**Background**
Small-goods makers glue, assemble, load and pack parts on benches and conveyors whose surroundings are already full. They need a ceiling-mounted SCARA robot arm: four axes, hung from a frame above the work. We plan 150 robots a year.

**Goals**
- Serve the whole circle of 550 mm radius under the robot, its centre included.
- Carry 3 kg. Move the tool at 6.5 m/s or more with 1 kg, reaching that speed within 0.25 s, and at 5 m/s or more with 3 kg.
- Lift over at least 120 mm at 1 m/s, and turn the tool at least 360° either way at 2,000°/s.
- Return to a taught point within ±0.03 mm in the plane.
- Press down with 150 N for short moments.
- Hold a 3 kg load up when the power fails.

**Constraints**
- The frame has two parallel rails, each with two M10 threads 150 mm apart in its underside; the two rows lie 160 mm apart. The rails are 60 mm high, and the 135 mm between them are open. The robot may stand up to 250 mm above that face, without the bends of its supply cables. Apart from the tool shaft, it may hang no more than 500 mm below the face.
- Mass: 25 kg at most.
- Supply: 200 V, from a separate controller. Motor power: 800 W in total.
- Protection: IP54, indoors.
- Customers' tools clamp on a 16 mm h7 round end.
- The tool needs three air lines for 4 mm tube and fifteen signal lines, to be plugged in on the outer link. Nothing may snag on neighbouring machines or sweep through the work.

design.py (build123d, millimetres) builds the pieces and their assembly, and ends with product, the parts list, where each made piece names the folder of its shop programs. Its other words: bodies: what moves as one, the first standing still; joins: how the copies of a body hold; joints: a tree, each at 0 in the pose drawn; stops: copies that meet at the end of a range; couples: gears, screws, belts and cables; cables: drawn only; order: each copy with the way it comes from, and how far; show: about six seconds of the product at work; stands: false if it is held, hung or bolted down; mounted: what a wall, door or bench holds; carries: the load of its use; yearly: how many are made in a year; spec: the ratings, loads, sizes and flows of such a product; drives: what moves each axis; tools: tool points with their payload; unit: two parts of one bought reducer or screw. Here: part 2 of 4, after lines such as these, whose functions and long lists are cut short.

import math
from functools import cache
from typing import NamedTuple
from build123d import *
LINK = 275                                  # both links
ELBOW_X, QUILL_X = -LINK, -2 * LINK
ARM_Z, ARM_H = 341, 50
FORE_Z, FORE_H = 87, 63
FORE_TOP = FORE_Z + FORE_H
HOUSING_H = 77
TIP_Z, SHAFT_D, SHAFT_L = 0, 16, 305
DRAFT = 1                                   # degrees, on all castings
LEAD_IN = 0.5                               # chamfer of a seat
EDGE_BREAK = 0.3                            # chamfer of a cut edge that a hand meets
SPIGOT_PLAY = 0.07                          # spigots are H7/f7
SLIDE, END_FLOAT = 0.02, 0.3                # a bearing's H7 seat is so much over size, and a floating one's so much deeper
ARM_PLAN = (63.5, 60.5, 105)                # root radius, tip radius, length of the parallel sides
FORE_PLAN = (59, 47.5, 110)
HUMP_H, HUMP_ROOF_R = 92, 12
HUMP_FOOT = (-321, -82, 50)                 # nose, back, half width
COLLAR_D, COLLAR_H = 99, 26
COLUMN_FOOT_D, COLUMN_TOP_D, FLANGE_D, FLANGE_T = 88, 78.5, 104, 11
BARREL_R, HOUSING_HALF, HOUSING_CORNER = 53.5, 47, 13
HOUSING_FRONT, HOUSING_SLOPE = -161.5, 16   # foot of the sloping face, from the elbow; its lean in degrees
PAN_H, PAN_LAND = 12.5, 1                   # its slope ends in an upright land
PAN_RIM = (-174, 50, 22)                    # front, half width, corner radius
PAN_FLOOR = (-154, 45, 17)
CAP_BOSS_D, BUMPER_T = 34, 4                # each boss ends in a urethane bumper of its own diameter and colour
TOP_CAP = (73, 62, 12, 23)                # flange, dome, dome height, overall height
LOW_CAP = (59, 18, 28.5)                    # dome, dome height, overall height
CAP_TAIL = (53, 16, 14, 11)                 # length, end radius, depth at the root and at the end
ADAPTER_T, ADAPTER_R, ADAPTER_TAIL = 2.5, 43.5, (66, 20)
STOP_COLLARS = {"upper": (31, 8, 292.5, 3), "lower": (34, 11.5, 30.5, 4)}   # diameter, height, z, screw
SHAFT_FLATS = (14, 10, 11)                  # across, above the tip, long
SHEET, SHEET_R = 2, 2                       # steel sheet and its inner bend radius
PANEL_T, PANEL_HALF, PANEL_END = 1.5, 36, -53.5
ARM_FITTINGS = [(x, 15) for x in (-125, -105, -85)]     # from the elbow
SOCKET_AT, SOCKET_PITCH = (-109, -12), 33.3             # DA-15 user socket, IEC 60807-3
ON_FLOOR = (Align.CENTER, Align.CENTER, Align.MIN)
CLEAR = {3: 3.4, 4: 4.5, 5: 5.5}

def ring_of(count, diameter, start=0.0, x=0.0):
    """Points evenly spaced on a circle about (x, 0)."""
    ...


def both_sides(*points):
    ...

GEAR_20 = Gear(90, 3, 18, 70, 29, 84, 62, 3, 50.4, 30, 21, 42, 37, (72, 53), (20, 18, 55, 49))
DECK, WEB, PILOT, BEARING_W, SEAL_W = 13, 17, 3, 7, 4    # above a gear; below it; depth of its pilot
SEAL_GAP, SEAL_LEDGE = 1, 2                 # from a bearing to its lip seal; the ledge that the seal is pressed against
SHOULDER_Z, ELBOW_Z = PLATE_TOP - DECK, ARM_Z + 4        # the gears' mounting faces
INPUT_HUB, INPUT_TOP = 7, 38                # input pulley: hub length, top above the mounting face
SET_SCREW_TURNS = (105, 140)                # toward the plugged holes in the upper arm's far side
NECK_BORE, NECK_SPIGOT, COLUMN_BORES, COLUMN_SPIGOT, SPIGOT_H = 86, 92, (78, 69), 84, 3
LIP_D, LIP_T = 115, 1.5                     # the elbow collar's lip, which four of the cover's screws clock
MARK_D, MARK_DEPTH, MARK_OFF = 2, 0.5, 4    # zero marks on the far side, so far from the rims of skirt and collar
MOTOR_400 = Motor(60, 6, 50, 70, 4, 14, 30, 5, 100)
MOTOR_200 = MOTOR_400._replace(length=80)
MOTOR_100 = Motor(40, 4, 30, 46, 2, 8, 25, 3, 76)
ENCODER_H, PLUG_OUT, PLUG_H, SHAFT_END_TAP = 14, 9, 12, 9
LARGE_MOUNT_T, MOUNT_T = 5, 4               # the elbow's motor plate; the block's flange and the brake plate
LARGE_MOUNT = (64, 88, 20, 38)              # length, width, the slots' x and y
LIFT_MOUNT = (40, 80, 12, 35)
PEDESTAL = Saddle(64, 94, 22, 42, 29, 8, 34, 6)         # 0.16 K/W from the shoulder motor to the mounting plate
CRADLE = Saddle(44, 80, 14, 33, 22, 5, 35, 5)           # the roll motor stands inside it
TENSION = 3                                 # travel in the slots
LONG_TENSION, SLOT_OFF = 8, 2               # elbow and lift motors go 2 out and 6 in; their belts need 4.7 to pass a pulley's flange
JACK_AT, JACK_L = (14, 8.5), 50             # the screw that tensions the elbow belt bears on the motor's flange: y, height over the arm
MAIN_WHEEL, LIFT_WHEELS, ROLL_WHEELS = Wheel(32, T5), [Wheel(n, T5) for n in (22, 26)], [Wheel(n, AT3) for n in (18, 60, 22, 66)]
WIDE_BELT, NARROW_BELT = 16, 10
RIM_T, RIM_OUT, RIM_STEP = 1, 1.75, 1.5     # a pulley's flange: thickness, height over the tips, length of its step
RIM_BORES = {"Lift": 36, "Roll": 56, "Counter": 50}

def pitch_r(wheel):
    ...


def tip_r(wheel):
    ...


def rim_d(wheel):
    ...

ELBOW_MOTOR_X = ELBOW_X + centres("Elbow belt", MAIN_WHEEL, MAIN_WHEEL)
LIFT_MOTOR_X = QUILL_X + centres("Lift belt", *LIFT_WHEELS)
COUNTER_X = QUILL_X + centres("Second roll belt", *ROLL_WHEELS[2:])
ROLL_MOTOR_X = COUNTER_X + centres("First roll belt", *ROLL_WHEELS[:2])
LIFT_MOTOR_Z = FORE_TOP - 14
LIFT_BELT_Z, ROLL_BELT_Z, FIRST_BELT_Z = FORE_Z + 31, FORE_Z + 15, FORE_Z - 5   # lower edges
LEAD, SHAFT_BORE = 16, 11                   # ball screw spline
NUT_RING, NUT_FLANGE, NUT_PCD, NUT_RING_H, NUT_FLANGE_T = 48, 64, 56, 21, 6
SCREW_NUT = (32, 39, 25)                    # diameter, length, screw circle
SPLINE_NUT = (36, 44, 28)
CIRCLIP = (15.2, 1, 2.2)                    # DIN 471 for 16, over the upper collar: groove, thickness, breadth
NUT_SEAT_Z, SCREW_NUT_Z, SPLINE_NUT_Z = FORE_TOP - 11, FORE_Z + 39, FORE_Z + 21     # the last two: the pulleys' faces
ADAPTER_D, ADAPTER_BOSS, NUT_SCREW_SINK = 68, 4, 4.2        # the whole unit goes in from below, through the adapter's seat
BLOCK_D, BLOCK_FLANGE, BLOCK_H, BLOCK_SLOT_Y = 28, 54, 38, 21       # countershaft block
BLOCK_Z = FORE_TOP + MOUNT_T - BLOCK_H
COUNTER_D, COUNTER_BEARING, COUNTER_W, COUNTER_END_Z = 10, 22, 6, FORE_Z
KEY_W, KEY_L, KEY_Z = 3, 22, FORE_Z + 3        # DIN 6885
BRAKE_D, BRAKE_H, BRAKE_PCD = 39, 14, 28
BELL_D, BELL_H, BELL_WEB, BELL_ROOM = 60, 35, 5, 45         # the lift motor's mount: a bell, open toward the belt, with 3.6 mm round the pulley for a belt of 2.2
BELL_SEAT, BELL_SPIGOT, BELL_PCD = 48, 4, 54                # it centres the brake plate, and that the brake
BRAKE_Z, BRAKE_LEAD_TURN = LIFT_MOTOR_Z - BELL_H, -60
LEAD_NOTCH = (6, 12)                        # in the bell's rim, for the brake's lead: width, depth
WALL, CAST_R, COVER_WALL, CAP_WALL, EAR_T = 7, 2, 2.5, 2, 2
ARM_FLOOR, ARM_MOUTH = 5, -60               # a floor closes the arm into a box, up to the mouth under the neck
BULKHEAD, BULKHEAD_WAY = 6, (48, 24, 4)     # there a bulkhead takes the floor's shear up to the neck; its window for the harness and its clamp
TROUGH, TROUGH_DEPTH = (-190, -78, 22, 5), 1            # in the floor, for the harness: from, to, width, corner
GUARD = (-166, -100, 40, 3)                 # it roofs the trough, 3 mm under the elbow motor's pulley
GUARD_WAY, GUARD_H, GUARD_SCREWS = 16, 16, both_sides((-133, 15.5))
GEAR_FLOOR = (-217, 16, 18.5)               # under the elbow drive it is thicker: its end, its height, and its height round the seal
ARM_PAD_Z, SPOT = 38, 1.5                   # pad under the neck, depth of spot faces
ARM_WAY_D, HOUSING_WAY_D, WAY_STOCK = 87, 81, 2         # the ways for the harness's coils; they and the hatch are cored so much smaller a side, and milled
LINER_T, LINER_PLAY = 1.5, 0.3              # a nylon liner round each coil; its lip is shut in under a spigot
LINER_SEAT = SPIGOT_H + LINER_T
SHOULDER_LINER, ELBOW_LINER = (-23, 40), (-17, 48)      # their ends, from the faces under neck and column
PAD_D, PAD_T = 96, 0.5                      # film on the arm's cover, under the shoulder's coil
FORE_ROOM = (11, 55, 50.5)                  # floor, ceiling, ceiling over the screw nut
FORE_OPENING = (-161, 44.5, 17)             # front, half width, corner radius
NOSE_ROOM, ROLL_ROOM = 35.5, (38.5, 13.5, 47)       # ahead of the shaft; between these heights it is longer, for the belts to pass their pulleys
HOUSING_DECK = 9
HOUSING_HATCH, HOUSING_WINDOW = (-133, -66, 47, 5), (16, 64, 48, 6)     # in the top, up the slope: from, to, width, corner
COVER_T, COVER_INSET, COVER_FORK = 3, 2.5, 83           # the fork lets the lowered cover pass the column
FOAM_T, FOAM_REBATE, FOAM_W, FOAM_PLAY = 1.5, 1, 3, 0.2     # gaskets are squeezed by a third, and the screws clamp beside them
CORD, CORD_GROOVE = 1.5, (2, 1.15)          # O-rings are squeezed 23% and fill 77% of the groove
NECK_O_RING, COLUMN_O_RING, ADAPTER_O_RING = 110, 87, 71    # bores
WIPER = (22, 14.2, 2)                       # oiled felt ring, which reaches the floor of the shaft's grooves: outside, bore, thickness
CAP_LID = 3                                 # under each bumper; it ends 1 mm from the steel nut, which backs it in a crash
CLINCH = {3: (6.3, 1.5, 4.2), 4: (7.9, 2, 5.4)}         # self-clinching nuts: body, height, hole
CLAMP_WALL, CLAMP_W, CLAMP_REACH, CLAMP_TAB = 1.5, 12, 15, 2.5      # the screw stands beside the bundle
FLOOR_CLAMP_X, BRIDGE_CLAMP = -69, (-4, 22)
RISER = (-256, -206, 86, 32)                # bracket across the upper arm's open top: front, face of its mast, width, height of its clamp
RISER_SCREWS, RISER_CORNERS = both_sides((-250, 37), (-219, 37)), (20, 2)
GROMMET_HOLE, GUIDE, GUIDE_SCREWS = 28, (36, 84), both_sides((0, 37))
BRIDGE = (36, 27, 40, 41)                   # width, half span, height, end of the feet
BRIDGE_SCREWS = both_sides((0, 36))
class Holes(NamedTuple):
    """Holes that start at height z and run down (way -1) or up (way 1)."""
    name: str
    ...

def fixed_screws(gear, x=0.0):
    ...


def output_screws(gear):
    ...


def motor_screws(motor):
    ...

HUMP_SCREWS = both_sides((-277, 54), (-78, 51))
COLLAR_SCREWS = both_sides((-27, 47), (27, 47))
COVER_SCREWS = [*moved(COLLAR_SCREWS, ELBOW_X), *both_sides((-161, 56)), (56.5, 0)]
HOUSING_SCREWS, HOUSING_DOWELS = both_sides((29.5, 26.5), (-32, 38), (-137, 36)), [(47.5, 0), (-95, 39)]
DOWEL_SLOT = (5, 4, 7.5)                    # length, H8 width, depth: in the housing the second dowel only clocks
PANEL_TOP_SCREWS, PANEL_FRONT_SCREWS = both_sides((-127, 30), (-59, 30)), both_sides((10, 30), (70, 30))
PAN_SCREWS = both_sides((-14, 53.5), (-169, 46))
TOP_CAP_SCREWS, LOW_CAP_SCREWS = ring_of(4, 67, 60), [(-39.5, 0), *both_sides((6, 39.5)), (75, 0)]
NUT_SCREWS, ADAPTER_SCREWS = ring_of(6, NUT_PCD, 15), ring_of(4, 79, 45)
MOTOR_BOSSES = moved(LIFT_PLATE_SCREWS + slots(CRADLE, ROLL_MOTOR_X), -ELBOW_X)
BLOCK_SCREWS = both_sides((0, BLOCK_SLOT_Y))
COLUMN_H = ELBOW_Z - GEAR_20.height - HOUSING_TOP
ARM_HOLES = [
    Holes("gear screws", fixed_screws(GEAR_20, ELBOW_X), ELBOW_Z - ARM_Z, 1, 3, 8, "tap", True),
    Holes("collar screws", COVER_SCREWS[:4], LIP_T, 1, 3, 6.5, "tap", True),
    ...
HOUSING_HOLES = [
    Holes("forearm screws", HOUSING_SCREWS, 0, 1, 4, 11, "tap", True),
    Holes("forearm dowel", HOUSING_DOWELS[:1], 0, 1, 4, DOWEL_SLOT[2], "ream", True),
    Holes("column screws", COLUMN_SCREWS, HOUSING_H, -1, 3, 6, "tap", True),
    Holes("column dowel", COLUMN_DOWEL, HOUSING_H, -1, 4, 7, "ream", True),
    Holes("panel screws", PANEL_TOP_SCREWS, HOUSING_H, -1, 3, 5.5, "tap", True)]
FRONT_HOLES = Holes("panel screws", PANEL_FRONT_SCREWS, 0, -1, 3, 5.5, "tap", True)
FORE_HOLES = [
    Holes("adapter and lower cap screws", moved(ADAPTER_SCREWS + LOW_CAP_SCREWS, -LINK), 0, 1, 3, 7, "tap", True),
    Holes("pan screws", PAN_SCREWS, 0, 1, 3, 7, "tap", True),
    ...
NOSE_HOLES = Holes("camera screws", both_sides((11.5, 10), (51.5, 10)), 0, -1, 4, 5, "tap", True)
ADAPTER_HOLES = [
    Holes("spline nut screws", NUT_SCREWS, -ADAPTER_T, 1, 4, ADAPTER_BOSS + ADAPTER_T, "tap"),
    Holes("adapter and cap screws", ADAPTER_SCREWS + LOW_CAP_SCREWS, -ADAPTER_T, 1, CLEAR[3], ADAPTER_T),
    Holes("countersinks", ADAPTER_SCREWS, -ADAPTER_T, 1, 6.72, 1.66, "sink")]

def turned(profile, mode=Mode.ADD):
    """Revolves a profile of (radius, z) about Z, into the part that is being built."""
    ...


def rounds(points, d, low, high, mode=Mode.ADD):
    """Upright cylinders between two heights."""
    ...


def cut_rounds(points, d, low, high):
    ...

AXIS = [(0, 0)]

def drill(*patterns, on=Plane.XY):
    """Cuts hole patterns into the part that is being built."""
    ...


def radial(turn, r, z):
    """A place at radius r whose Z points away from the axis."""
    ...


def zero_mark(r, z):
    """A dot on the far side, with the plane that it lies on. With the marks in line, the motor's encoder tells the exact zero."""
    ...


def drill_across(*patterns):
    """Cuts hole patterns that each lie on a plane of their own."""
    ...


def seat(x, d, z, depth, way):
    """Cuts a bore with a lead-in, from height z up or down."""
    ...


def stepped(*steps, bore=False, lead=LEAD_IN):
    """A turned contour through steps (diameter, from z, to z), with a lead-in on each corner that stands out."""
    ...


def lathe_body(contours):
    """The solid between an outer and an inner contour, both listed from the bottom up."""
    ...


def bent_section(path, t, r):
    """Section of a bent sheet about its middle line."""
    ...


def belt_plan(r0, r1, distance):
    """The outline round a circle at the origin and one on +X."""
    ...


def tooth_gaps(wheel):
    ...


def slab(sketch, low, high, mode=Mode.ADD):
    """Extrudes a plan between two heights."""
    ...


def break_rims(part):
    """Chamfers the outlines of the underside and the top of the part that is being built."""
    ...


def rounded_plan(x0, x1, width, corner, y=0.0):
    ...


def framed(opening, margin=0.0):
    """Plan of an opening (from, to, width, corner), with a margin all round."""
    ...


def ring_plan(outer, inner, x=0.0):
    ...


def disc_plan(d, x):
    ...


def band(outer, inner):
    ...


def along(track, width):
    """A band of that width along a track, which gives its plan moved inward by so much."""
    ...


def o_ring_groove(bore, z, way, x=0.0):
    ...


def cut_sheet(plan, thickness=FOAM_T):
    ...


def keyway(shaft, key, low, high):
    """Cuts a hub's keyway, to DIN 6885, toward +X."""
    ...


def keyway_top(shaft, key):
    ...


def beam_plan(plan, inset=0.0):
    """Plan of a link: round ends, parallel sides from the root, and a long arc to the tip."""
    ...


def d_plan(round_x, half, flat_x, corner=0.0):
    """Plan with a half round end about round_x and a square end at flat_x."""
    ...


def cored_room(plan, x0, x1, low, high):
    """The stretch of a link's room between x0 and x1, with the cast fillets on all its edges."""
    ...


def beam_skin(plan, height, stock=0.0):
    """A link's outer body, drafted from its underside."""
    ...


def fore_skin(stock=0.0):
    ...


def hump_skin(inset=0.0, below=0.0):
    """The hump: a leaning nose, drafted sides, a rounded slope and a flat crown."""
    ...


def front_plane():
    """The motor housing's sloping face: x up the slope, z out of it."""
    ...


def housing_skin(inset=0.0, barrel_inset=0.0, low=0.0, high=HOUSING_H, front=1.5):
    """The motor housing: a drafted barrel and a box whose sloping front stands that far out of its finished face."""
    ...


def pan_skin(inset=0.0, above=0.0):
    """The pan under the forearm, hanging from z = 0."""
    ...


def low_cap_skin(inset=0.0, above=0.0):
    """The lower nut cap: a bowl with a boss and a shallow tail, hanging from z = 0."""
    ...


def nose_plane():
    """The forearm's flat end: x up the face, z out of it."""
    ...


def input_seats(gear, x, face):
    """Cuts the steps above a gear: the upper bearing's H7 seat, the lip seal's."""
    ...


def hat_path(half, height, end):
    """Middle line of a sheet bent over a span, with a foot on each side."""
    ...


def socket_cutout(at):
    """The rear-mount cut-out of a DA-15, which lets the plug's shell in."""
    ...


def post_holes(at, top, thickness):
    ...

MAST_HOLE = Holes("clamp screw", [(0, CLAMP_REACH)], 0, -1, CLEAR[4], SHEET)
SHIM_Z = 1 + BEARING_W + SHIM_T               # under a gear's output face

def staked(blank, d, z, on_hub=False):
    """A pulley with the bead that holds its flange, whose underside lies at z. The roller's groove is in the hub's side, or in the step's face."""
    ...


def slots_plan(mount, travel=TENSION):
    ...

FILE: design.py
def mount_outline(mount):
    return rounded_plan(-mount[0] / 2, mount[0] / 2, mount[1], 4)


def mount_plan(mount, motor):
    with BuildSketch() as sketch:
        add(mount_outline(mount))
        Circle(motor.pilot / 2 + 0.15, mode=Mode.SUBTRACT)
        add(slots_plan(mount, LONG_TENSION), mode=Mode.SUBTRACT)
    return sketch.sketch


LARGE_MOUNT_HOLES = Holes("motor screws", motor_screws(MOTOR_200), 0, -1, 4, LARGE_MOUNT_T, "tap")


def make_large_motor_plate():
    with BuildPart() as part:
        slab(mount_plan(LARGE_MOUNT, MOTOR_200), -LARGE_MOUNT_T, 0)
        drill(LARGE_MOUNT_HOLES)
    return part.part


def saddle_holes(mount, motor):
    return Holes("motor screws", ring_of(4, motor.pcd, 45), mount.height, -1, 4, mount.deck, "tap")


def saddle(mount, motor):
    """Its faces are left bare, and go together with thermal paste."""
    with BuildPart() as part:
        slab(band(mount_outline(mount), slots_plan(mount)), 0, mount.deck)
        Box(mount.length, 2 * (mount.inside + mount.wall), mount.height, align=ON_FLOOR)
        Box(mount.length, 2 * mount.inside, mount.height - mount.deck, align=ON_FLOOR, mode=Mode.SUBTRACT)
        cut_rounds(AXIS, motor.pilot + SPIGOT_PLAY, 0, mount.height)
        drill(saddle_holes(mount, motor))
    return part.part


def make_motor_pedestal():
    return saddle(PEDESTAL, MOTOR_400)


def make_motor_cradle():
    return saddle(CRADLE, MOTOR_100)


def guide_plan():
    with BuildSketch() as sketch:
        Rectangle(*GUIDE)
        Circle(GUIDE[1] / 2 - 0.1, mode=Mode.INTERSECT)
        fillet(sketch.vertices().filter_by(lambda v: abs(abs(v.X) - GUIDE[0] / 2) < 0.01), 3)
        Circle(GROMMET_HOLE / 2, mode=Mode.SUBTRACT)
        with Locations(*GUIDE_SCREWS):
            Circle(CLEAR[3] / 2, mode=Mode.SUBTRACT)
    return sketch.sketch


def make_cable_guide():
    with BuildPart() as part:
        slab(guide_plan(), 0, SHEET)
    return part.part


def liner(spigot, bore):
    """A tube in a bore, given as points (diameter, z) from the face that takes that spigot; its rims are rounded."""
    outer = [(d / 2 - LINER_PLAY, z) for d, z in bore]
    with BuildPart() as part:
        turned([*outer, *[(r - LINER_T, z) for r, z in outer[::-1]]])
        fillet(part.edges().group_by(Axis.Z)[0] + part.edges().group_by(Axis.Z)[-1], 0.4 * LINER_T)
        tube(spigot - 2 * LINER_PLAY, 2 * outer[0][0] - LINER_T, -LINER_SEAT, -SPIGOT_H)
    return part.part


def make_shoulder_liner():
    return liner(NECK_SPIGOT, [(NECK_BORE, z) for z in SHOULDER_LINER])


def make_elbow_liner():
    (low, high), (foot, top) = ELBOW_LINER, COLUMN_BORES
    return liner(COLUMN_SPIGOT, [(foot, low), (foot, FLANGE_T), (foot + (top - foot) * (high - FLANGE_T) / (COLUMN_H - WEB - FLANGE_T), high)])


def make_wear_pad():
    return cut_sheet(disc_plan(PAD_D, 0), PAD_T)


RISER_PATH = [(RISER[0], SHEET / 2), (RISER[1] - SHEET / 2, SHEET / 2), (RISER[1] - SHEET / 2, RISER[3] + CLAMP_W / 2)]
RISER_MAST = Plane((RISER[1], 0, RISER[3]), x_dir=(0, 0, 1), z_dir=(1, 0, 0))       # its clamp's place
JACK_HOLE = Holes("jack nut", [(JACK_AT[1] - RISER[3], -JACK_AT[0])], 0, -1, CLINCH[4][2], SHEET)
RISER_HOLES = [(Holes("foot screws", RISER_SCREWS, SHEET, -1, CLEAR[4], SHEET), Plane.XY), (MAST_HOLE, RISER_MAST), (JACK_HOLE, RISER_MAST)]


def make_riser_bracket():
    """It ties the sides of the arm's open top together, holds the harness midway between the belt's strands, and backs the jack screw."""
    with BuildPart() as part:
        extrude(Plane.XZ * bent_section(RISER_PATH, SHEET, SHEET_R), RISER[2] / 2, both=True)
        chamfer(part.edges().filter_by(Axis.X).group_by(Axis.Z)[-1], RISER_CORNERS[0])
        chamfer(part.edges().filter_by(Axis.Z).group_by(Axis.X)[0], RISER_CORNERS[1])
        drill_across(*RISER_HOLES)
    return part.part


def make_harness_guard():
    """A tunnel on two feet, which is set over the laid harness; z = 0 is the arm's floor."""
    front, back, _, _ = GUARD
    with BuildPart() as part:
        slab(framed(GUARD), 0, EAR_T)
        for width, height, mode in ((GUARD_WAY + 2 * LINER_T, GUARD_H, Mode.ADD), (GUARD_WAY, GUARD_H - LINER_T, Mode.SUBTRACT)):
            with BuildSketch(Plane.YZ.offset(front)) as arch:
                SlotOverall(2 * height, width, rotation=90)
                split(bisect_by=Plane.ZX)
            extrude(arch.sketch, back - front, dir=(1, 0, 0), mode=mode)
        cut_rounds(GUARD_SCREWS, CLEAR[3], 0, EAR_T)
    return part.part


# ---------------------------------------------------------------- upper arm
SEAL_FACE_D, BELT_WAY = 58, 60              # the top is open over the whole belt, under the hump
KEY_HOLES = [(Holes("way to a set screw", AXIS, 0, -1, 6, WALL + 0.5, "tap"),
              Plane(Pos(ELBOW_X, 0, ELBOW_Z - ARM_Z) * radial(turn, ARM_PLAN[1], DECK + 1 + INPUT_HUB / 2))) for turn in SET_SCREW_TURNS]


def arm_openings():
    """Plans of what the core leaves open: over the elbow belt and the harness, under the neck, and last under the elbow."""
    belt_way = Pos(ELBOW_X, 0) * belt_plan(BELT_WAY / 2, BELT_WAY / 2, ELBOW_MOTOR_X - ELBOW_X)
    return belt_way, disc_plan(ARM_WAY_D - 2 * WAY_STOCK, 0), disc_plan(GEAR_20.seal - 2 * SEAL_LEDGE - 6, ELBOW_X)


@cache
def arm_core(beyond=1.0):
    """The room in the upper arm"""
    *top_ways, gear_way = arm_openings()
    step, floor, round_seal = GEAR_FLOOR
    with BuildPart() as part:
        add(cored_room(ARM_PLAN, -2 * LINK, step + 20, floor, ARM_H - WALL))
        add(cored_room(ARM_PLAN, step, ARM_MOUTH - BULKHEAD, ARM_FLOOR, ARM_H - WALL))
        add(cored_room(ARM_PLAN, ARM_MOUTH, LINK, -beyond - CAST_R, ARM_PAD_Z))
        with BuildSketch(Plane.YZ.offset(ARM_MOUTH - BULKHEAD / 2)):
            with Locations((0, ARM_FLOOR + BULKHEAD_WAY[1] / 2)):
                RectangleRounded(*BULKHEAD_WAY)
        extrude(amount=BULKHEAD, both=True)
        slab(framed(TROUGH), ARM_FLOOR - TROUGH_DEPTH, ARM_FLOOR + 1)
        cut_rounds(COVER_SCREWS[4:] + HUMP_SCREWS[:2], 11, -beyond - CAST_R, ARM_H)
        cut_rounds([(ELBOW_X, 0)], SEAL_FACE_D - 2, 0, round_seal)
        slab(gear_way, -beyond, ARM_PAD_Z)
        for way in top_ways:
            slab(way, ARM_PAD_Z - 1, ARM_H + beyond)
    return part.part


def cover_rebate(inset=0.0):
    """Plan of the rebate for the cover's gasket, round the mouth; it passes inside the rear screw."""
    width = FOAM_W + 0.5
    with BuildSketch() as sketch:
        add(d_plan(0, ARM_PLAN[0] - WALL, ARM_MOUTH, 2 * CAST_R))
        with Locations(COVER_SCREWS[-1]):
            Circle(3 + width, mode=Mode.SUBTRACT)
        offset(amount=width - inset)
    return sketch.sketch


def make_upper_arm():
    face = ELBOW_Z - ARM_Z
    with BuildPart() as part:
        add(beam_skin(ARM_PLAN, ARM_H))
        break_rims(part)
        add(arm_core(), mode=Mode.SUBTRACT)
        cut_rounds(AXIS, ARM_WAY_D, ARM_PAD_Z, ARM_H)
        seat(0, NECK_SPIGOT, ARM_H, LINER_SEAT, -1)
        o_ring_groove(NECK_O_RING, ARM_H, -1)
        slab(cover_rebate(), 0, FOAM_REBATE, Mode.SUBTRACT)
        cut_rounds([(ELBOW_X, 0)], LIP_D + 0.2, 0, LIP_T)
        seat(ELBOW_X, GEAR_20.od, LIP_T, face - LIP_T, 1)       # H7 pilot of the gear
        input_seats(GEAR_20, ELBOW_X, face)
        cut_rounds([(ELBOW_X, 0)], SEAL_FACE_D, face + DECK, GEAR_FLOOR[2])
        drill(*ARM_HOLES)
        drill_across(*KEY_HOLES)
    return part.part


def hump_plan(inset):
    nose, back, half = HUMP_FOOT
    return d_plan(nose + half, half - inset, back - inset, max(5 - inset, 1.5))


def ears(screws, low, high, toward, width=8):
    """Lugs from a cover's wall out to its screws; toward gives a point in the wall for each."""
    with BuildSketch() as lugs:
        for screw in screws:
            a, b = Vector(*screw), Vector(*toward(*screw))
            SlotCenterPoint((a + b) / 2, a, width)
    slab(lugs.sketch, low, high)


HUMP_WALL, HUMP_LIP, HUMP_RIM = 3, 1.4, 4     # the gasket lies between lip and rim


@cache
def hump_body():
    with BuildPart() as part:
        add(hump_skin())
        ears(HUMP_SCREWS, 0, EAR_T, lambda x, y: (x - 6 * (x > ELBOW_MOTOR_X), y * 0.9), 10)
    return part.part


@cache
def hump_room():
    """What the mould's core forms: the wall thickens toward the rim."""
    with BuildPart() as part:
        loft([Pos(0, 0, z) * hump_plan(HUMP_RIM + z * math.tan(math.radians(DRAFT))) for z in (0, HUMP_H)], ruled=True)
        add(hump_skin(HUMP_WALL, 1), mode=Mode.INTERSECT)
        fillet(part.faces().sort_by(Axis.Z)[-1].edges(), HUMP_WALL / 2)
        slab(hump_plan(HUMP_LIP), 0, FOAM_REBATE)
        rounds(HUMP_SCREWS, CLEAR[3], 0, EAR_T)
    return part.part


def make_hump():
    with BuildPart() as part:
        add(hump_body())
        add(hump_room(), mode=Mode.SUBTRACT)
    return part.part


def hump_gasket_plan():
    return band(hump_plan(HUMP_LIP + 0.1), hump_plan(HUMP_RIM + 0.3))


def make_hump_gasket():
    return cut_sheet(hump_gasket_plan())


def arm_cover_plan():
    with BuildSketch() as sketch:
        add(beam_plan(ARM_PLAN, COVER_INSET))
        with Locations((ELBOW_X, 0)):
            Circle(COLLAR_D / 2 + 0.25, mode=Mode.SUBTRACT)
            Rectangle(COLLAR_D, COVER_FORK, align=(Align.MAX, Align.CENTER), mode=Mode.SUBTRACT)
        fillet(sketch.vertices().group_by(Axis.X)[0], 2)
        with Locations(*COVER_SCREWS):
            Circle(CLEAR[3] / 2, mode=Mode.SUBTRACT)
    return sketch.sketch


def make_arm_cover():
    with BuildPart() as part:
        slab(arm_cover_plan(), 0, COVER_T)
        chamfer(part.faces().sort_by(Axis.Z)[0].outer_wire().edges(), EDGE_BREAK)
    return part.part


def cover_gasket_plan():
    return band(cover_rebate(FOAM_PLAY), cover_rebate(FOAM_PLAY + FOAM_W))


def make_cover_gasket():
    return cut_sheet(cover_gasket_plan())


def collar_contours():
    """z = 0 is the arm's underside; the lip lies above it, over the cover."""
    return (stepped((COLLAR_D, -COLLAR_H, 0), (LIP_D, 0, LIP_T), lead=0.3),
            stepped((COLUMN_TOP_D + 2.5, -COLLAR_H, 2 - COLLAR_H), (GEAR_20.od + 2, 2 - COLLAR_H, LIP_T), bore=True, lead=0.3))


COLLAR_HOLES, COLLAR_MARK = Holes("cover screws", COLLAR_SCREWS, LIP_T, -1, CLEAR[3], LIP_T), zero_mark(COLLAR_D / 2, MARK_OFF - COLLAR_H)


def make_elbow_collar():
    with BuildPart() as part:
        lathe_body(collar_contours())
        drill(COLLAR_HOLES)
        drill_across(COLLAR_MARK)
    return part.part


# ---------------------------------------------------------------- forearm
def housing_openings():
    """Plans of what the core leaves open under the panel and under the column."""
    return framed(HOUSING_HATCH, -WAY_STOCK), disc_plan(HOUSING_WAY_D - 2 * WAY_STOCK, 0)


def housing_core(beyond=1.0):
    """The room in the motor housing"""
    with BuildPart() as part:
        add(housing_skin(5.5, 8.5, -beyond, HOUSING_H - HOUSING_DECK, -9))
        fillet(part.edges().group_by(Axis.Z)[-1], CAST_R)
        with BuildSketch() as bosses:
            for x, y in HOUSING_SCREWS + HOUSING_DOWELS:
                out = Vector(x, y).normalized() if x > 0 else Vector(0, math.copysign(1, y))
                SlotCenterPoint(Vector(x, y) + out * 6, (x, y), 11)
        slab(bosses.sketch, -beyond, 16, Mode.SUBTRACT)
        for way in housing_openings():
            slab(way, HOUSING_H - HOUSING_DECK - 1, HOUSING_H + beyond)
    return part.part


HOUSING_EDGE = HOUSING_FRONT + HOUSING_H * math.tan(math.radians(HOUSING_SLOPE))
EDGE_RELIEF = 1


def rebate_round(opening):
    return framed(opening, FOAM_W + 2 * FOAM_PLAY)


def gasket_round(opening):
    return band(framed(opening, FOAM_W + FOAM_PLAY), framed(opening, FOAM_PLAY))


def make_hatch_gasket():
    return cut_sheet(gasket_round(HOUSING_HATCH))


def make_window_gasket():
    return cut_sheet(gasket_round(HOUSING_WINDOW))


def dowel_slot_plan():
    """It points at the first dowel, and takes up the scatter of their distance."""
    fixed, clocking = (Vector(*at) for at in HOUSING_DOWELS)
    with BuildSketch() as sketch:
        with Locations(clocking):
            SlotOverall(*DOWEL_SLOT[:2], rotation=math.degrees(math.atan2((fixed - clocking).Y, (fixed - clocking).X)))
    return sketch.sketch


def make_motor_housing():
    with BuildPart() as part:
        add(housing_skin())
        add(housing_core(), mode=Mode.SUBTRACT)
        split(bisect_by=front_plane(), keep=Keep.BOTTOM)
        split(bisect_by=Plane((HOUSING_EDGE + EDGE_RELIEF, 0, HOUSING_H), z_dir=(1, 0, -1)))     # room for the panel's bend
        extrude(front_plane() * framed(HOUSING_WINDOW), -11, mode=Mode.SUBTRACT)
        extrude(front_plane() * rebate_round(HOUSING_WINDOW), -FOAM_REBATE, mode=Mode.SUBTRACT)
        slab(rebate_round(HOUSING_HATCH), HOUSING_H - FOAM_REBATE, HOUSING_H, Mode.SUBTRACT)
        slab(framed(HOUSING_HATCH), HOUSING_H - HOUSING_DECK - 1, HOUSING_H, Mode.SUBTRACT)     # milled, 2.5 mm clear of the user socket
        cut_rounds(AXIS, HOUSING_WAY_D, HOUSING_H - HOUSING_DECK - 1, HOUSING_H)
        seat(0, COLUMN_SPIGOT, HOUSING_H, LINER_SEAT, -1)
        o_ring_groove(COLUMN_O_RING, HOUSING_H, -1)
        slab(dowel_slot_plan(), 0, DOWEL_SLOT[2], Mode.SUBTRACT)
        drill(*HOUSING_HOLES)
        drill(FRONT_HOLES, on=front_plane())
    return part.part


PANEL_LEAN = math.radians(HOUSING_SLOPE)
PANEL_PATH = [(HOUSING_FRONT + z * math.tan(PANEL_LEAN) - PANEL_T / 2 / math.cos(PANEL_LEAN), z) for z in (1.5, HOUSING_H + PANEL_T / 2)]
PANEL_PATH.append((PANEL_END, HOUSING_H + PANEL_T / 2))
PANEL_CUTOUTS = [(PANEL_TOP_SCREWS, CLEAR[3]), (ARM_FITTINGS, 8.3)]
PANEL_POST_HOLES = post_holes(SOCKET_AT, HOUSING_H + PANEL_T, PANEL_T)


def make_front_panel():
    with BuildPart() as part:
        extrude(Plane.XZ * bent_section(PANEL_PATH, PANEL_T, PANEL_T), PANEL_HALF, both=True)
        for points, d in PANEL_CUTOUTS:
            cut_rounds(points, d, HOUSING_H, HOUSING_H + PANEL_T)
        slab(socket_cutout(SOCKET_AT), HOUSING_H, HOUSING_H + PANEL_T, Mode.SUBTRACT)
        drill(PANEL_POST_HOLES)
        drill(Holes("screws", PANEL_FRONT_SCREWS, 0, 1, CLEAR[3], PANEL_T), on=front_plane())
    return part.part


def fore_openings():
    """Plans of what the core leaves open: for the motors, for each nut, and over the pan."""
    lift, roll = LIFT_MOTOR_X - ELBOW_X, ROLL_MOTOR_X - ELBOW_X
    with BuildSketch() as motor_way:
        add(rounded_plan(lift - 29, roll + 23, 46, 4))
        add(rounded_plan(lift - 33, roll + 33, 26, 4))
    with BuildSketch() as screw_way:
        with Locations((-LINK, 0)):
            Circle(NUT_RING / 2 - 3)
    with BuildSketch() as spline_way:
        with Locations((-LINK, 0)):
            Circle(ADAPTER_D / 2 - 3)
    front, half, corner = FORE_OPENING
    return motor_way.sketch, screw_way.sketch, spline_way.sketch, d_plan(0, half, front, corner)


@cache
def fore_core(beyond=1.0):
    """The room in the forearm"""
    motor_way, screw_way, spline_way, mouth = fore_openings()
    floor, ceiling, over_nut = FORE_ROOM
    with BuildPart() as part:
        add(cored_room(FORE_PLAN, -LINK - NOSE_ROOM, LINK, floor, over_nut))
        add(cored_room(FORE_PLAN, -LINK - ROLL_ROOM[0], LINK, *ROLL_ROOM[1:]))
        add(cored_room(FORE_PLAN, -LINK + NUT_FLANGE / 2 + 6, LINK, over_nut - 10, ceiling))
        cut_rounds(MOTOR_BOSSES, 12, LIFT_MOTOR_Z - FORE_Z - SPOT, FORE_H)
        for way in (mouth, spline_way):
            slab(way, -beyond, floor + 1)
        for way in (motor_way, screw_way):
            slab(way, over_nut - 1, FORE_H + beyond)
    return part.part


def block_slot_plan():
    with BuildSketch() as sketch:
        with Locations((COUNTER_X - ELBOW_X, 0)):
            SlotCenterToCenter(TENSION + 1, BLOCK_D + 0.2)
    return sketch.sketch


def housing_track(inset=0.0):
    """Middle of the O-ring under the motor housing's wall; it passes outside the screws."""
    with BuildSketch() as sketch:
        add(d_plan(0, HOUSING_HALF - 2.75 - inset, HOUSING_FRONT + 3.5 + inset, HOUSING_CORNER - 3 - inset))
        Circle(BARREL_R - 2.25 - inset)
        fillet(sketch.vertices().filter_by(lambda v: -HOUSING_HALF < v.X < -1 and abs(v.Y) > 1), 10 + inset)
    return sketch.sketch


CAP_REBATE_D = 63                           # its gasket also shuts the seats of the screw nut's screws


def make_forearm():
    with BuildPart() as part:
        add(fore_skin())
        break_rims(part)
        add(fore_core(), mode=Mode.SUBTRACT)
        seat(-LINK, ADAPTER_D, 0, FORE_ROOM[0] + CAST_R, 1)
        cut_rounds([(-LINK, 0)], NUT_FLANGE + 2, FORE_ROOM[2], NUT_SEAT_Z - FORE_Z)
        seat(-LINK, NUT_RING, NUT_SEAT_Z - FORE_Z, FORE_TOP - NUT_SEAT_Z, 1)
        slab(block_slot_plan(), FORE_ROOM[1], FORE_H, Mode.SUBTRACT)
        slab(along(housing_track, CORD_GROOVE[0]), FORE_H - CORD_GROOVE[1], FORE_H, Mode.SUBTRACT)
        cut_rounds([(-LINK, 0)], CAP_REBATE_D, FORE_H - FOAM_REBATE, FORE_H)
        o_ring_groove(ADAPTER_O_RING, 0, 1, -LINK)
        drill(*FORE_HOLES)
        drill(NOSE_HOLES, on=nose_plane())
    return part.part


def pan_plan(inset):
    front, half, corner = PAN_RIM
    return d_plan(0, half - inset, front + 2 * inset, corner - inset)


def make_pan():
    with BuildPart() as room:
        add(pan_skin(COVER_WALL, 1))
        slab(pan_plan(5.5), -PAN_H, 0, Mode.INTERSECT)          # rim for the gasket
        slab(pan_plan(2.2), -FOAM_REBATE, 0)
    with BuildPart() as part:
        add(pan_skin(above=-PAN_LAND))
        extrude(part.faces().sort_by(Axis.Z)[-1], PAN_LAND)
        ears(PAN_SCREWS, -EAR_T, 0, lambda x, y: (x + 4 * (x < PAN_FLOOR[0]), y * 0.9))
        add(room.part, mode=Mode.SUBTRACT)
        cut_rounds(PAN_SCREWS, CLEAR[3], -EAR_T, 0)
        cut_rounds(PAN_SCREWS, 6.2, -PAN_H, -EAR_T)
    return part.part


def pan_gasket_plan():
    return band(pan_plan(2.3), pan_plan(5.3))


def make_pan_gasket():
    return cut_sheet(pan_gasket_plan())


BRIDGE_PATH = hat_path(*BRIDGE[1:])
BRIDGE_CORNER = 8
BRIDGE_HOLES = Holes("foot screws", BRIDGE_SCREWS, 0, 1, CLEAR[3], SHEET)
BRIDGE_CLAMP_HOLE = Holes("clamp screw", [(BRIDGE_CLAMP[0], BRIDGE_CLAMP[1] - CLAMP_REACH)], BRIDGE[2], -1, CLEAR[4], SHEET)


def make_cable_bridge():
    with BuildPart() as part:
        extrude(Plane.YZ * bent_section(BRIDGE_PATH, SHEET, SHEET_R), BRIDGE[0] / 2, both=True)
        chamfer(part.edges().filter_by(Axis.Z).filter_by(lambda e: abs(e.center().Y) > BRIDGE[3] - 0.01), BRIDGE_CORNER)
        drill(BRIDGE_HOLES, BRIDGE_CLAMP_HOLE)
    return part.part

# ---------------------------------------------------------------- lift and roll
def adapter_plan():
    return belt_plan(ADAPTER_R, ADAPTER_TAIL[1], ADAPTER_TAIL[0])


def make_spline_adapter():
    with BuildPart() as part:
        slab(adapter_plan(), -ADAPTER_T, 0)
        r = (ADAPTER_D - SPIGOT_PLAY) / 2                       # spigot
        turned([(0, 0), (r, 0), (r, ADAPTER_BOSS - LEAD_IN), (r - LEAD_IN, ADAPTER_BOSS), (0, ADAPTER_BOSS)])
        seat(0, NUT_RING, ADAPTER_BOSS, ADAPTER_BOSS + ADAPTER_T, -1)
        drill(*ADAPTER_HOLES)
    return part.part


CAP_FLANGE_T = 1.5


def make_upper_cap():
    flange, dome, depth, _ = TOP_CAP
    boss, room, height, ceiling = CAP_BOSS_D / 2, NUT_RING / 2 + 1, TOP_CAP[3] - BUMPER_T, depth - 3 * CAP_WALL
    with BuildPart() as part:
        with BuildSketch(Plane.XZ) as section:
            Polygon((room, 0), (flange / 2, 0), (flange / 2, CAP_FLANGE_T), (dome / 2, CAP_FLANGE_T), (dome / 2 - 1, depth), (boss, depth), (boss, height),
                    (SHAFT_D / 2 + 0.5, height), (SHAFT_D / 2 + 0.5, height - CAP_LID), (boss - CAP_WALL, height - CAP_LID),
                    (boss - CAP_WALL, ceiling), (room, ceiling), align=None)
            fillet(section.vertices().sort_by_distance((dome / 2 - 1, depth))[0], 3.5)
        revolve(axis=Axis.Z)
        cut_rounds(AXIS, WIPER[0] + 2 * FOAM_PLAY, height - WIPER[2], height)
        cut_rounds(TOP_CAP_SCREWS, 7, CAP_FLANGE_T, depth)
        cut_rounds(TOP_CAP_SCREWS, CLEAR[3], 0, CAP_FLANGE_T)
    return part.part


def upper_gasket_plan():
    return ring_plan(CAP_REBATE_D - 2 * FOAM_PLAY, NUT_RING + 1)


def make_upper_cap_gasket():
    return cut_sheet(upper_gasket_plan())


LOW_FLANGE_T, LOW_LIP = CAP_FLANGE_T + FOAM_REBATE, 1.3


def low_cap_rim(outward):
    """Plan of the lower cap's wall, moved outward by so much."""
    return belt_plan(LOW_CAP[0] / 2 + outward, CAP_TAIL[1] + outward, CAP_TAIL[0])


def make_lower_cap():
    end = BUMPER_T - LOW_CAP[2]
    with BuildPart() as part:
        add(low_cap_skin())
        slab(low_cap_rim(1.5 + LOW_LIP), -LOW_FLANGE_T, 0)
        ears(LOW_CAP_SCREWS, -LOW_FLANGE_T, 0, lambda x, y: (x * 0.75, y * 0.75))
        add(low_cap_skin(CAP_WALL, 1), mode=Mode.SUBTRACT)
        slab(low_cap_rim(1.5), -FOAM_REBATE, 0, Mode.SUBTRACT)
        rounds(AXIS, CAP_BOSS_D, end, end + CAP_LID)
        cut_rounds(AXIS, WIPER[0] + 2 * FOAM_PLAY, end, end + WIPER[2])
        cut_rounds(AXIS, SHAFT_D + 1, end, 0)
        cut_rounds(LOW_CAP_SCREWS, CLEAR[3], -LOW_FLANGE_T, 0)
    return part.part


def lower_gasket_plan():
    return band(low_cap_rim(1.5 - FOAM_PLAY), low_cap_rim(-CAP_WALL))


def make_lower_cap_gasket():
    return cut_sheet(lower_gasket_plan())


def wiper_plan():
    return ring_plan(*WIPER[:2])


@cache
def make_wiper():
    return cut_sheet(wiper_plan(), WIPER[2])


PULLEY_W, NUT_PULLEY_BORE = NARROW_BELT + 1, SHAFT_D + 2
LIFT_FACE, ROLL_FACE = SCREW_NUT_Z - LIFT_BELT_Z + 0.5, SPLINE_NUT_Z - ROLL_BELT_Z + 0.5    # above the underside of each pulley's teeth
LIFT_PULLEY_HOLES = Holes("nut screws", ring_of(6, SCREW_NUT[2]), LIFT_FACE, -1, CLEAR[3], 5)
ROLL_PULLEY_HOLES = Holes("nut screws", ring_of(6, SPLINE_NUT[2]), PULLEY_W, -1, CLEAR[3], PULLEY_W - ROLL_FACE)


def rim_step(name):
    """The step under a pulley's teeth, on which its flange sits."""
    return RIM_BORES[name], -RIM_STEP, 0


def lift_pulley_contours():
    return (stepped(rim_step("Lift"), (2 * tip_r(LIFT_WHEELS[1]), 0, PULLEY_W), lead=0.3),
            stepped((SCREW_NUT[0], -RIM_STEP, LIFT_FACE - 5), (NUT_PULLEY_BORE, LIFT_FACE - 5, LIFT_FACE), (SCREW_NUT[0], LIFT_FACE, PULLEY_W), bore=True, lead=0.3))


def lift_pulley_blank():
    with BuildPart() as part:
        lathe_body(lift_pulley_contours())
        slab(tooth_gaps(LIFT_WHEELS[1]), 0, PULLEY_W, Mode.SUBTRACT)
        drill(LIFT_PULLEY_HOLES)
    return part.part


def make_lift_pulley():
    return staked(lift_pulley_blank(), RIM_BORES["Lift"], -RIM_T)


def roll_pulley_contours():
    return (stepped(rim_step("Roll"), (2 * tip_r(ROLL_WHEELS[3]), 0, PULLEY_W), lead=0.3),
            stepped((SPLINE_NUT[0], -RIM_STEP, ROLL_FACE), (NUT_PULLEY_BORE, ROLL_FACE, PULLEY_W), bore=True, lead=0.3))


def roll_pulley_blank():
    with BuildPart() as part:
        lathe_body(roll_pulley_contours())
        slab(tooth_gaps(ROLL_WHEELS[3]), 0, PULLEY_W, Mode.SUBTRACT)
        drill(ROLL_PULLEY_HOLES)
    return part.part


def make_roll_pulley():
    return staked(roll_pulley_blank(), RIM_BORES["Roll"], -RIM_T)


COUNTER_HUB, COUNTER_RECESS = ROLL_BELT_Z - FIRST_BELT_Z - 1, 5
END_WASHER_D, END_WASHER_BORE, END_WASHER_T = 14, 4.3, 3        # bridges the pulley's bore and clamps both counter pulleys


def counter_pulley_contours():
    return (stepped(rim_step("Counter"), (2 * tip_r(ROLL_WHEELS[1]), 0, PULLEY_W), (20, PULLEY_W, COUNTER_HUB), lead=0.3),
            stepped((18, -RIM_STEP, COUNTER_RECESS), (COUNTER_D, COUNTER_RECESS, COUNTER_HUB), bore=True, lead=0.3))


def counter_pulley_blank():
    with BuildPart() as part:
        lathe_body(counter_pulley_contours())
        slab(tooth_gaps(ROLL_WHEELS[1]), 0, PULLEY_W, Mode.SUBTRACT)
        keyway(COUNTER_D, KEY_W, 0, COUNTER_HUB)
    return part.part


def make_counter_pulley():
    return staked(counter_pulley_blank(), RIM_BORES["Counter"], -RIM_T)


# From the block's underside: the pulleys' seat h6, a journal k5, the collar, a journal k5.
COUNTER_STEPS = ((COUNTER_D - 0.02, COUNTER_END_Z - BLOCK_Z, -1), (COUNTER_D, -1, COUNTER_W),
                 (COUNTER_D + 3, COUNTER_W, BLOCK_H - COUNTER_W), (COUNTER_D, BLOCK_H - COUNTER_W, BLOCK_H))
COUNTER_HOLE = Holes("end screw", AXIS, COUNTER_END_Z - BLOCK_Z, 1, 4, 10, "tap", True)
KEY_FLOOR = COUNTER_D / 2 - 1.8


def key_plan():
    """Outline of the key, seen from +X."""
    with BuildSketch(Plane.YZ.offset(KEY_FLOOR)) as sketch:
        with Locations((0, KEY_Z - BLOCK_Z + KEY_L / 2)):
            SlotOverall(KEY_L, KEY_W, rotation=90)
    return sketch.sketch


def make_countershaft():
    with BuildPart() as part:
        lathe_body((stepped(*COUNTER_STEPS, lead=0.4), None))
        extrude(key_plan(), KEY_W, mode=Mode.SUBTRACT)
        drill(COUNTER_HOLE)
    return part.part


def block_contours():
    return (stepped((BLOCK_D, 0, BLOCK_H - MOUNT_T), (BLOCK_FLANGE, BLOCK_H - MOUNT_T, BLOCK_H)),
            stepped((COUNTER_BEARING + SLIDE, 0, COUNTER_W + END_FLOAT), (19, COUNTER_W + END_FLOAT, BLOCK_H - COUNTER_W),
                    (COUNTER_BEARING + SLIDE, BLOCK_H - COUNTER_W, BLOCK_H), bore=True, lead=0.3))


def block_slots_plan():
    with BuildSketch() as sketch:
        with Locations(*BLOCK_SCREWS):
            SlotCenterToCenter(TENSION, CLEAR[4])
    return sketch.sketch


def make_bearing_block():
    with BuildPart() as part:
        lathe_body(block_contours())
        slab(block_slots_plan(), BLOCK_H - MOUNT_T, BLOCK_H, Mode.SUBTRACT)
    return part.part


BELL_SCREWS = [tuple(Vector(BELL_PCD / 2, 0).rotate(Axis.Z, way * turn))[:2] for turn in (25, 100) for way in (1, -1)]
BELL_HOLES = [Holes("brake plate screws", BELL_SCREWS, -BELL_H, 1, 3, 7, "tap", True), Holes("motor screws", motor_screws(MOTOR_100), 0, -1, 4, 7, "tap", True)]


def bell_room():
    """Plan of the room for the pulley and its belt."""
    return d_plan(0, BELL_ROOM / 2, -BELL_D)


def lead_notch():
    """Plan of the notch in the bell's rim; the brake goes in with its lead and plug, and its plate shuts the notch."""
    with BuildSketch() as sketch:
        with PolarLocations((BELL_D + BELL_ROOM) / 4, 1, BRAKE_LEAD_TURN):
            SlotCenterToCenter(BELL_D - BELL_ROOM, LEAD_NOTCH[0])
    return sketch.sketch


def bell_flange():
    """Its corners are cut off, to let a driver pass to the housing's screws."""
    with BuildSketch() as sketch:
        side = [(LIFT_MOUNT[0] / 2, LIFT_MOUNT[1] / 2), (BELL_D / 2 + 1, 16)]
        half = [*side, *[(x, -y) for x, y in side[::-1]]]
        Polygon(*[(-x, y) for x, y in half], *half[::-1], align=None)
        fillet(sketch.vertices(), 4)
    return sketch.sketch


def make_lift_motor_mount():
    """z = 0 is the motor's face. The motor's pilot and the brake plate's seat are bored in line."""
    with BuildPart() as part:
        slab(band(bell_flange(), slots_plan(LIFT_MOUNT, LONG_TENSION)), -BELL_WEB, 0)
        rounds(AXIS, BELL_D, -BELL_H, -BELL_WEB)
        slab(bell_room(), -BELL_H, -BELL_WEB, Mode.SUBTRACT)
        seat(0, BELL_SEAT, -BELL_H, BELL_SPIGOT + 1, 1)
        seat(0, MOTOR_100.pilot, 0, BELL_WEB, -1)
        slab(lead_notch(), -BELL_H, LEAD_NOTCH[1] - BELL_H, Mode.SUBTRACT)
        drill(*BELL_HOLES)
    return part.part


def brake_plate_contours():
    """z = 0 carries the brake; its H7 recess and the g6 spigot are turned in one chucking."""
    return (stepped((BELL_D, -MOUNT_T, 0), (BELL_SEAT - 0.02, 0, BELL_SPIGOT)),
            stepped((15, -MOUNT_T, 0), (BRAKE_D + SLIDE, 0, BELL_SPIGOT), bore=True))


BRAKE_PLATE_HOLES = Holes("brake and mount screws", ring_of(3, BRAKE_PCD) + BELL_SCREWS, -MOUNT_T, 1, CLEAR[3], MOUNT_T)


def make_brake_plate():
    with BuildPart() as part:
        lathe_body(brake_plate_contours())
        drill(BRAKE_PLATE_HOLES)
    return part.part


SLIT, CLAMP_SEAT, HEAD_SEAT = 1.5, 4, {3: 6.5, 4: 8}


def stop_contours(which):
    d, height, _, _ = STOP_COLLARS[which]
    return stepped((d, 0, height)), stepped((SHAFT_D, 0, height), bore=True, lead=0.3)


def clamp_screw(which):
    """Where a stop collar's screw bears, with Z toward its head."""
    d, height, _, _ = STOP_COLLARS[which]
    return Pos((d + SHAFT_D) / 4, -CLAMP_SEAT, height / 2) * Rot(90, 0, 0)


def stop_collar(which):
    d, height, _, screw = STOP_COLLARS[which]
    hanging = (Align.CENTER, Align.CENTER, Align.MAX)
    with BuildPart() as part:
        lathe_body(stop_contours(which))
        Box(d, SLIT, height, align=(Align.MIN, Align.CENTER, Align.MIN), mode=Mode.SUBTRACT)
        with Locations(clamp_screw(which)):
            Cylinder(HEAD_SEAT[screw] / 2, d, align=ON_FLOOR, mode=Mode.SUBTRACT)
            Cylinder(CLEAR[screw] / 2, CLAMP_SEAT, align=hanging, mode=Mode.SUBTRACT)
            Cylinder(screw / 2, d, align=hanging, mode=Mode.SUBTRACT)
    return part.part


def make_upper_stop():
    return stop_collar("upper")


def make_lower_stop():
    return stop_collar("lower")


# ---------------------------------------------------------------- bought: gears, motors, spline
def tube(outer, inner, low, high, mode=Mode.ADD):
    turned([(inner / 2, low), (outer / 2, low), (outer / 2, high), (inner / 2, high)], mode)


def roller_track(gear, play=0.0):
    r, z, half = gear.out_d / 2, -(gear.flange + gear.ring) / 2, 3.5 + play
    return [(r - half, z), (r, z - half), (r + half, z), (r, z + half)]


def flexspline(gear):
    r, rim = gear.cup / 2, gear.out_d / 2 - 2
    with BuildPart() as part:
        turned([(rim, 0), (gear.od / 2, 0), (gear.od / 2, -gear.flange), (rim, -gear.flange), (rim, -2.1), (r, -2.1),
                (r, 2 - gear.height), (r - 0.6, 2 - gear.height), (r - 0.6, -1.5), (rim, -1.5)])
        o_ring_groove(gear.o_rings[0], 0, -1)
        cut_rounds(fixed_screws(gear), CLEAR[gear.screw], -gear.flange, 0)
    return part.part


def output_bearing(gear):
    """Outer ring of the cross-roller bearing, with its rollers as one ring."""
    with BuildPart() as part:
        tube(gear.od, gear.out_d + 0.1, -gear.ring, -gear.flange)
        turned(roller_track(gear))
        cut_rounds(fixed_screws(gear), CLEAR[gear.screw], -gear.ring, 0)
    return part.part


def circular_spline(gear):
    with BuildPart() as part:
        lathe_body((stepped((gear.out_d, -gear.height, -gear.flange - 1)), [(gear.cup / 2 + 0.1, z) for z in (-gear.height, -gear.flange - 1)]))
        turned(roller_track(gear, 0.06), Mode.SUBTRACT)
        o_ring_groove(gear.o_rings[1], -gear.height, 1)
        cut_rounds(output_screws(gear), gear.screw, -gear.height, 10 - gear.height)
    return part.part


def wave_generator(gear):
    low, end = -gear.height - 1, -gear.height - SHIM_Z - SEAL_GAP - SEAL_W + 0.3
    with BuildPart() as part:
        lathe_body((stepped((gear.shaft, end, low), (gear.shaft + 3.6, low, low + 3), (gear.cup - 1.4, low + 3, low + 12), (gear.shaft + 3.6, low + 12, 0),
                            (gear.shaft, 0, DECK + 1), (gear.shaft - 1.02, DECK + 1, INPUT_TOP), lead=0.3),
                    stepped((gear.bore, end, INPUT_TOP), bore=True, lead=0.3)))
        with Locations(*[radial(turn, gear.shaft / 2 - 1, DECK + 1 + INPUT_HUB / 2) for turn in SET_SCREW_TURNS]):
            Box(5, 12, 2, align=ON_FLOOR, mode=Mode.SUBTRACT)
    return part.part


@cache
def bearing_ring(bore, outside, width, inner):
    with BuildPart() as part:
        large, small = (bore + 3.8, bore) if inner else (outside, bore + 3.9)
        lathe_body((stepped((large, 0, width), lead=0.3), stepped((small, 0, width), bore=True, lead=0.3)))
        if not inner:
            for z in (0, width - 0.3):
                tube(outside - 3.6, bore, z, z + 0.3, Mode.SUBTRACT)
    return part.part


@cache
def lip_seal(gear):
    r, out = gear.shaft / 2, gear.seal / 2
    with BuildPart() as part:
        turned([(out, 0), (out, SEAL_W), (r + 0.8, SEAL_W), (r - 0.1, 1), (r - 0.1, 0.4), (r + 0.9, 0.4), (r + 1.8, SEAL_W - 1.2), (out - 1, SEAL_W - 1.2), (out - 1, 0)])
    return part.part


@cache
def o_ring(bore, cord=CORD):
    with BuildPart() as part:
        Torus((bore + cord) / 2, cord / 2)
    return part.part


def housing_o_ring():
    path = housing_track().wire()
    with BuildPart() as part:
        with BuildSketch(Plane(path @ 0, z_dir=path % 0)) as cord:
            Circle(CORD / 2)
        sweep(cord.sketch, path)
    return part.part


def plug_at(motor, way):
    """Middle of a motor's power plug (way -1) or encoder plug (way 1)."""
    return Vector(-motor.side / 2 - PLUG_OUT / 2, way * motor.side / 7, motor.length - ENCODER_H - PLUG_H / 2)


@cache
def motor_case(motor):
    top = motor.length - ENCODER_H
    with BuildPart() as part:
        slab(rounded_plan(-motor.side / 2, motor.side / 2, motor.side, 2), 0, top)
        with Locations(*[Pos(x * 1.12, y * 1.12, motor.flange) for x, y in ring_of(4, motor.pcd, 45)]):
            Cylinder(motor.pcd * 0.06 + 4, top, align=ON_FLOOR, mode=Mode.SUBTRACT)
        rounds(AXIS, motor.pilot, -2.5, 0)
        with Locations(plug_at(motor, -1), plug_at(motor, 1)):
            Box(PLUG_OUT, motor.side / 4.5, PLUG_H)
        cut_rounds(AXIS, motor.side - 8, 8, top - 8)
        cut_rounds(AXIS, motor.shaft + 0.1, -2.5, top)
        cut_rounds(motor_screws(motor), CLEAR[4], 0, motor.flange)
    return part.part


@cache
def motor_stator(motor):
    with BuildPart() as part:
        tube(motor.side - 8, motor.side / 2 + 1, 10, motor.length - ENCODER_H - 10)
    return part.part


@cache
def motor_rotor(motor):
    top = motor.length - ENCODER_H
    with BuildPart() as part:
        lathe_body((stepped((motor.shaft, -motor.shaft_l, 8.05), (motor.shaft + 4, 8.05, 14), (motor.side / 2, 14, top - 14),
                            (motor.shaft + 4, top - 14, top - 8.05), (motor.shaft, top - 8.05, top + 6), lead=0.4), None))
        with Locations((0, 0, 0.5 - motor.shaft_l)):
            Box(keyway_top(motor.shaft, motor.key) - 0.2, motor.key, motor.shaft_l - 5, align=(Align.MIN, Align.CENTER, Align.MIN))
        if motor == MOTOR_100:
            cut_rounds(AXIS, 3, -motor.shaft_l, SHAFT_END_TAP - motor.shaft_l)
    return part.part


@cache
def motor_encoder(motor):
    with BuildPart() as part:
        rounds(AXIS, motor.side - 4, motor.length - ENCODER_H, motor.length)
        fillet(part.edges().sort_by(Axis.Z)[-1], 2)
        cut_rounds(AXIS, motor.shaft + 1, 0, motor.length - ENCODER_H + 7)
    return part.part


@cache
def stock_pulley(wheel, belt, shaft, key, set_screw=0, hub=0.0):
    """A pulley with two flanges; z = 0 is the belt's lower edge."""
    with BuildPart() as part:
        rounds(AXIS, 2 * tip_r(wheel), -0.5, belt + 0.5)
        slab(tooth_gaps(wheel), -0.5, belt + 0.5, Mode.SUBTRACT)
        for z in (-0.5 - RIM_T, belt + 0.5):
            rounds(AXIS, rim_d(wheel), z, z + RIM_T)
        if hub:
            rounds(AXIS, shaft + 3.6, belt, belt + hub)
        cut_rounds(AXIS, shaft, -2, belt + 2 + hub)
        keyway(shaft, key, -2, belt + 2 + hub)
        if set_screw:
            with Locations(radial(180, 0, belt / 2)):
                Cylinder(set_screw / 2, pitch_r(wheel), align=ON_FLOOR, mode=Mode.SUBTRACT)
    return part.part


def pulley_flange(wheel, step):
    """It is staked on under the teeth, and keeps the belt from walking down its upright pulley."""
    return plain(rim_d(wheel), step, RIM_T)


def timing_belt(first, second, distance, width):
    """The belt's back, lying on the tips of the teeth."""
    with BuildPart() as part:
        slab(band(belt_plan(tip_r(first) + first.belt.back, tip_r(second) + first.belt.back, distance), belt_plan(tip_r(first), tip_r(second), distance)), 0, width)
    return part.part


BALL_ROWS, CIRCLIP_Z = ring_of(4, SHAFT_D + 1.2, 45), sum(STOP_COLLARS["upper"][1:3])


def spline_shaft():
    across, above, length = SHAFT_FLATS
    with BuildPart() as part:                                   # tool end 16 h7; the screw's helix is left off
        lathe_body((stepped((SHAFT_D, 0, SHAFT_L)), stepped((SHAFT_BORE, 0, SHAFT_L), bore=True, lead=0.3)))
        cut_rounds(BALL_ROWS, 3, STOP_COLLARS["lower"][2] - TIP_Z + 2, SHAFT_L)
        with Locations(*[(way * (across / 2 + 1), 0, above) for way in (-1, 1)]):
            Box(2, SHAFT_D, length, align=ON_FLOOR, mode=Mode.SUBTRACT)
        tube(SHAFT_D + 1, CIRCLIP[0], CIRCLIP_Z - TIP_Z, CIRCLIP_Z - TIP_Z + CIRCLIP[1] + 0.1, Mode.SUBTRACT)
    return part.part


def circlip():
    groove_d, thickness, breadth = CIRCLIP
    with BuildPart() as part:
        tube(groove_d + 2 * breadth, groove_d, 0, thickness)
        rounds(both_sides((groove_d / 2 + breadth, 3)), 3.7, 0, thickness)
        cut_rounds(both_sides((groove_d / 2 + breadth, 3)), 1.7, 0, thickness)
        Box(groove_d, 2, thickness, align=(Align.MIN, Align.CENTER, Align.MIN), mode=Mode.SUBTRACT)
    return part.part


def nut_tracks(d, z, play=0.0):
    """The two ball rows between a rotary nut and its flanged ring, which starts at z."""
    return [[(d / 2 - 1.5 - play, z + k), (d / 2, z + k - 1.5 - play), (d / 2 + 1.5 + play, z + k), (d / 2, z + k + 1.5 + play)] for k in (5, NUT_RING_H - 5)]


def nut_ring(nut, hole):
    """The flanged outer ring; z = 0 is its flange's free face, the one toward the pulley."""
    with BuildPart() as part:
        lathe_body((stepped((NUT_FLANGE, 0, NUT_FLANGE_T), (NUT_RING, NUT_FLANGE_T, NUT_RING_H)), [(nut[0] / 2 + 0.05, z) for z in (0, NUT_RING_H)]))
        for track in nut_tracks(nut[0], 0):
            turned(track)
        cut_rounds(NUT_SCREWS, hole, 0, NUT_FLANGE_T)
    return part.part


def rotary_nut(nut, ring_z, splined):
    """The turning nut; z = 0 is the pulley's face, and its ring starts at ring_z."""
    d, length, pcd = nut
    with BuildPart() as part:
        lathe_body((stepped((d, 0, length - 11), (28, length - 11, length)), [(SHAFT_D / 2 + 0.03, z) for z in (0, length)]))
        for track in nut_tracks(d, ring_z, 0.06):
            turned(track, Mode.SUBTRACT)
        if splined:
            rounds(BALL_ROWS, 2.94, 4, length - 12)
        cut_rounds(ring_of(6, pcd), 3, 0, 7.5)
    return part.part


def brake_body():
    with BuildPart() as part:
        tube(BRAKE_D, 15, 0, BRAKE_H)
        tube(BRAKE_D - 6, 15, BRAKE_H - 4.1, BRAKE_H - 1.4, Mode.SUBTRACT)
        cut_rounds(ring_of(3, BRAKE_PCD), 3, 0, 7.5)
    return part.part


def brake_disc():
    with BuildPart() as part:
        tube(13.8, MOTOR_100.shaft, BRAKE_H - 4, BRAKE_H + 1.5)     # the hub, between the pulley and the shaft's end washer
        tube(BRAKE_D - 7, 13, BRAKE_H - 4, BRAKE_H - 1.5)
        keyway(MOTOR_100.shaft, MOTOR_100.key, 0, 2 * BRAKE_H)
    return part.part


# ---------------------------------------------------------------- bought: small parts
def hexagon(across, low, high, mode=Mode.ADD):
    with BuildSketch() as plan:
        RegularPolygon(across / 2, 6, major_radius=False, rotation=30)
    slab(plan.sketch, low, high, mode)


@cache
def screw(standard, d, length):
    r, tip = d / 2, 0.12 * d
    shank = [(0, -length), (r - tip, -length), (r, tip - length)]
    with BuildPart() as part:
        if standard == "ISO4762":
            head = {3: 2.75, 4: 3.5, 5: 4.25}[d]
            turned([*shank, (r, 0), (head, 0), (head, 0.9 * d), (head - 0.1 * d, d), (0, d)])
            hexagon({3: 2.5, 4: 3, 5: 4}[d], 0.45 * d, d, Mode.SUBTRACT)
        elif standard == "ISO7380":
            with BuildSketch(Plane.XZ):
                with BuildLine():
                    Polyline((0.38 * d, 0.55 * d), (0, 0.55 * d), *shank, (r, 0), (0.95 * d, 0), (0.95 * d, 0.08 * d))
                    RadiusArc((0.95 * d, 0.08 * d), (0.38 * d, 0.55 * d), -1.1 * d)
                make_face()
            revolve(axis=Axis.Z)
            hexagon({3: 2, 4: 2.5}[d], 0.22 * d, d, Mode.SUBTRACT)
        elif standard == "ISO4017":
            flats, head = 1.75 * d, 0.7 * d
            hexagon(flats, 0, head, Mode.ADD)
            turned([(0, 0), (flats / 2, 0), (flats, head / 2), (flats / 2, head), (0, head)], mode=Mode.INTERSECT)
            turned([*shank, (r, 0), (0, 0)])
        elif standard == "ISO10642":
            turned([*shank, (r, -0.62 * d), (1.12 * d, 0), (0, 0)])
            hexagon({3: 2, 4: 2.5}[d], -0.43 * d, 0, Mode.SUBTRACT)
        else:
            turned([*shank, (r, 0), (0, 0)])
            hexagon(r, -1.5, 0, Mode.SUBTRACT)
    return part.part
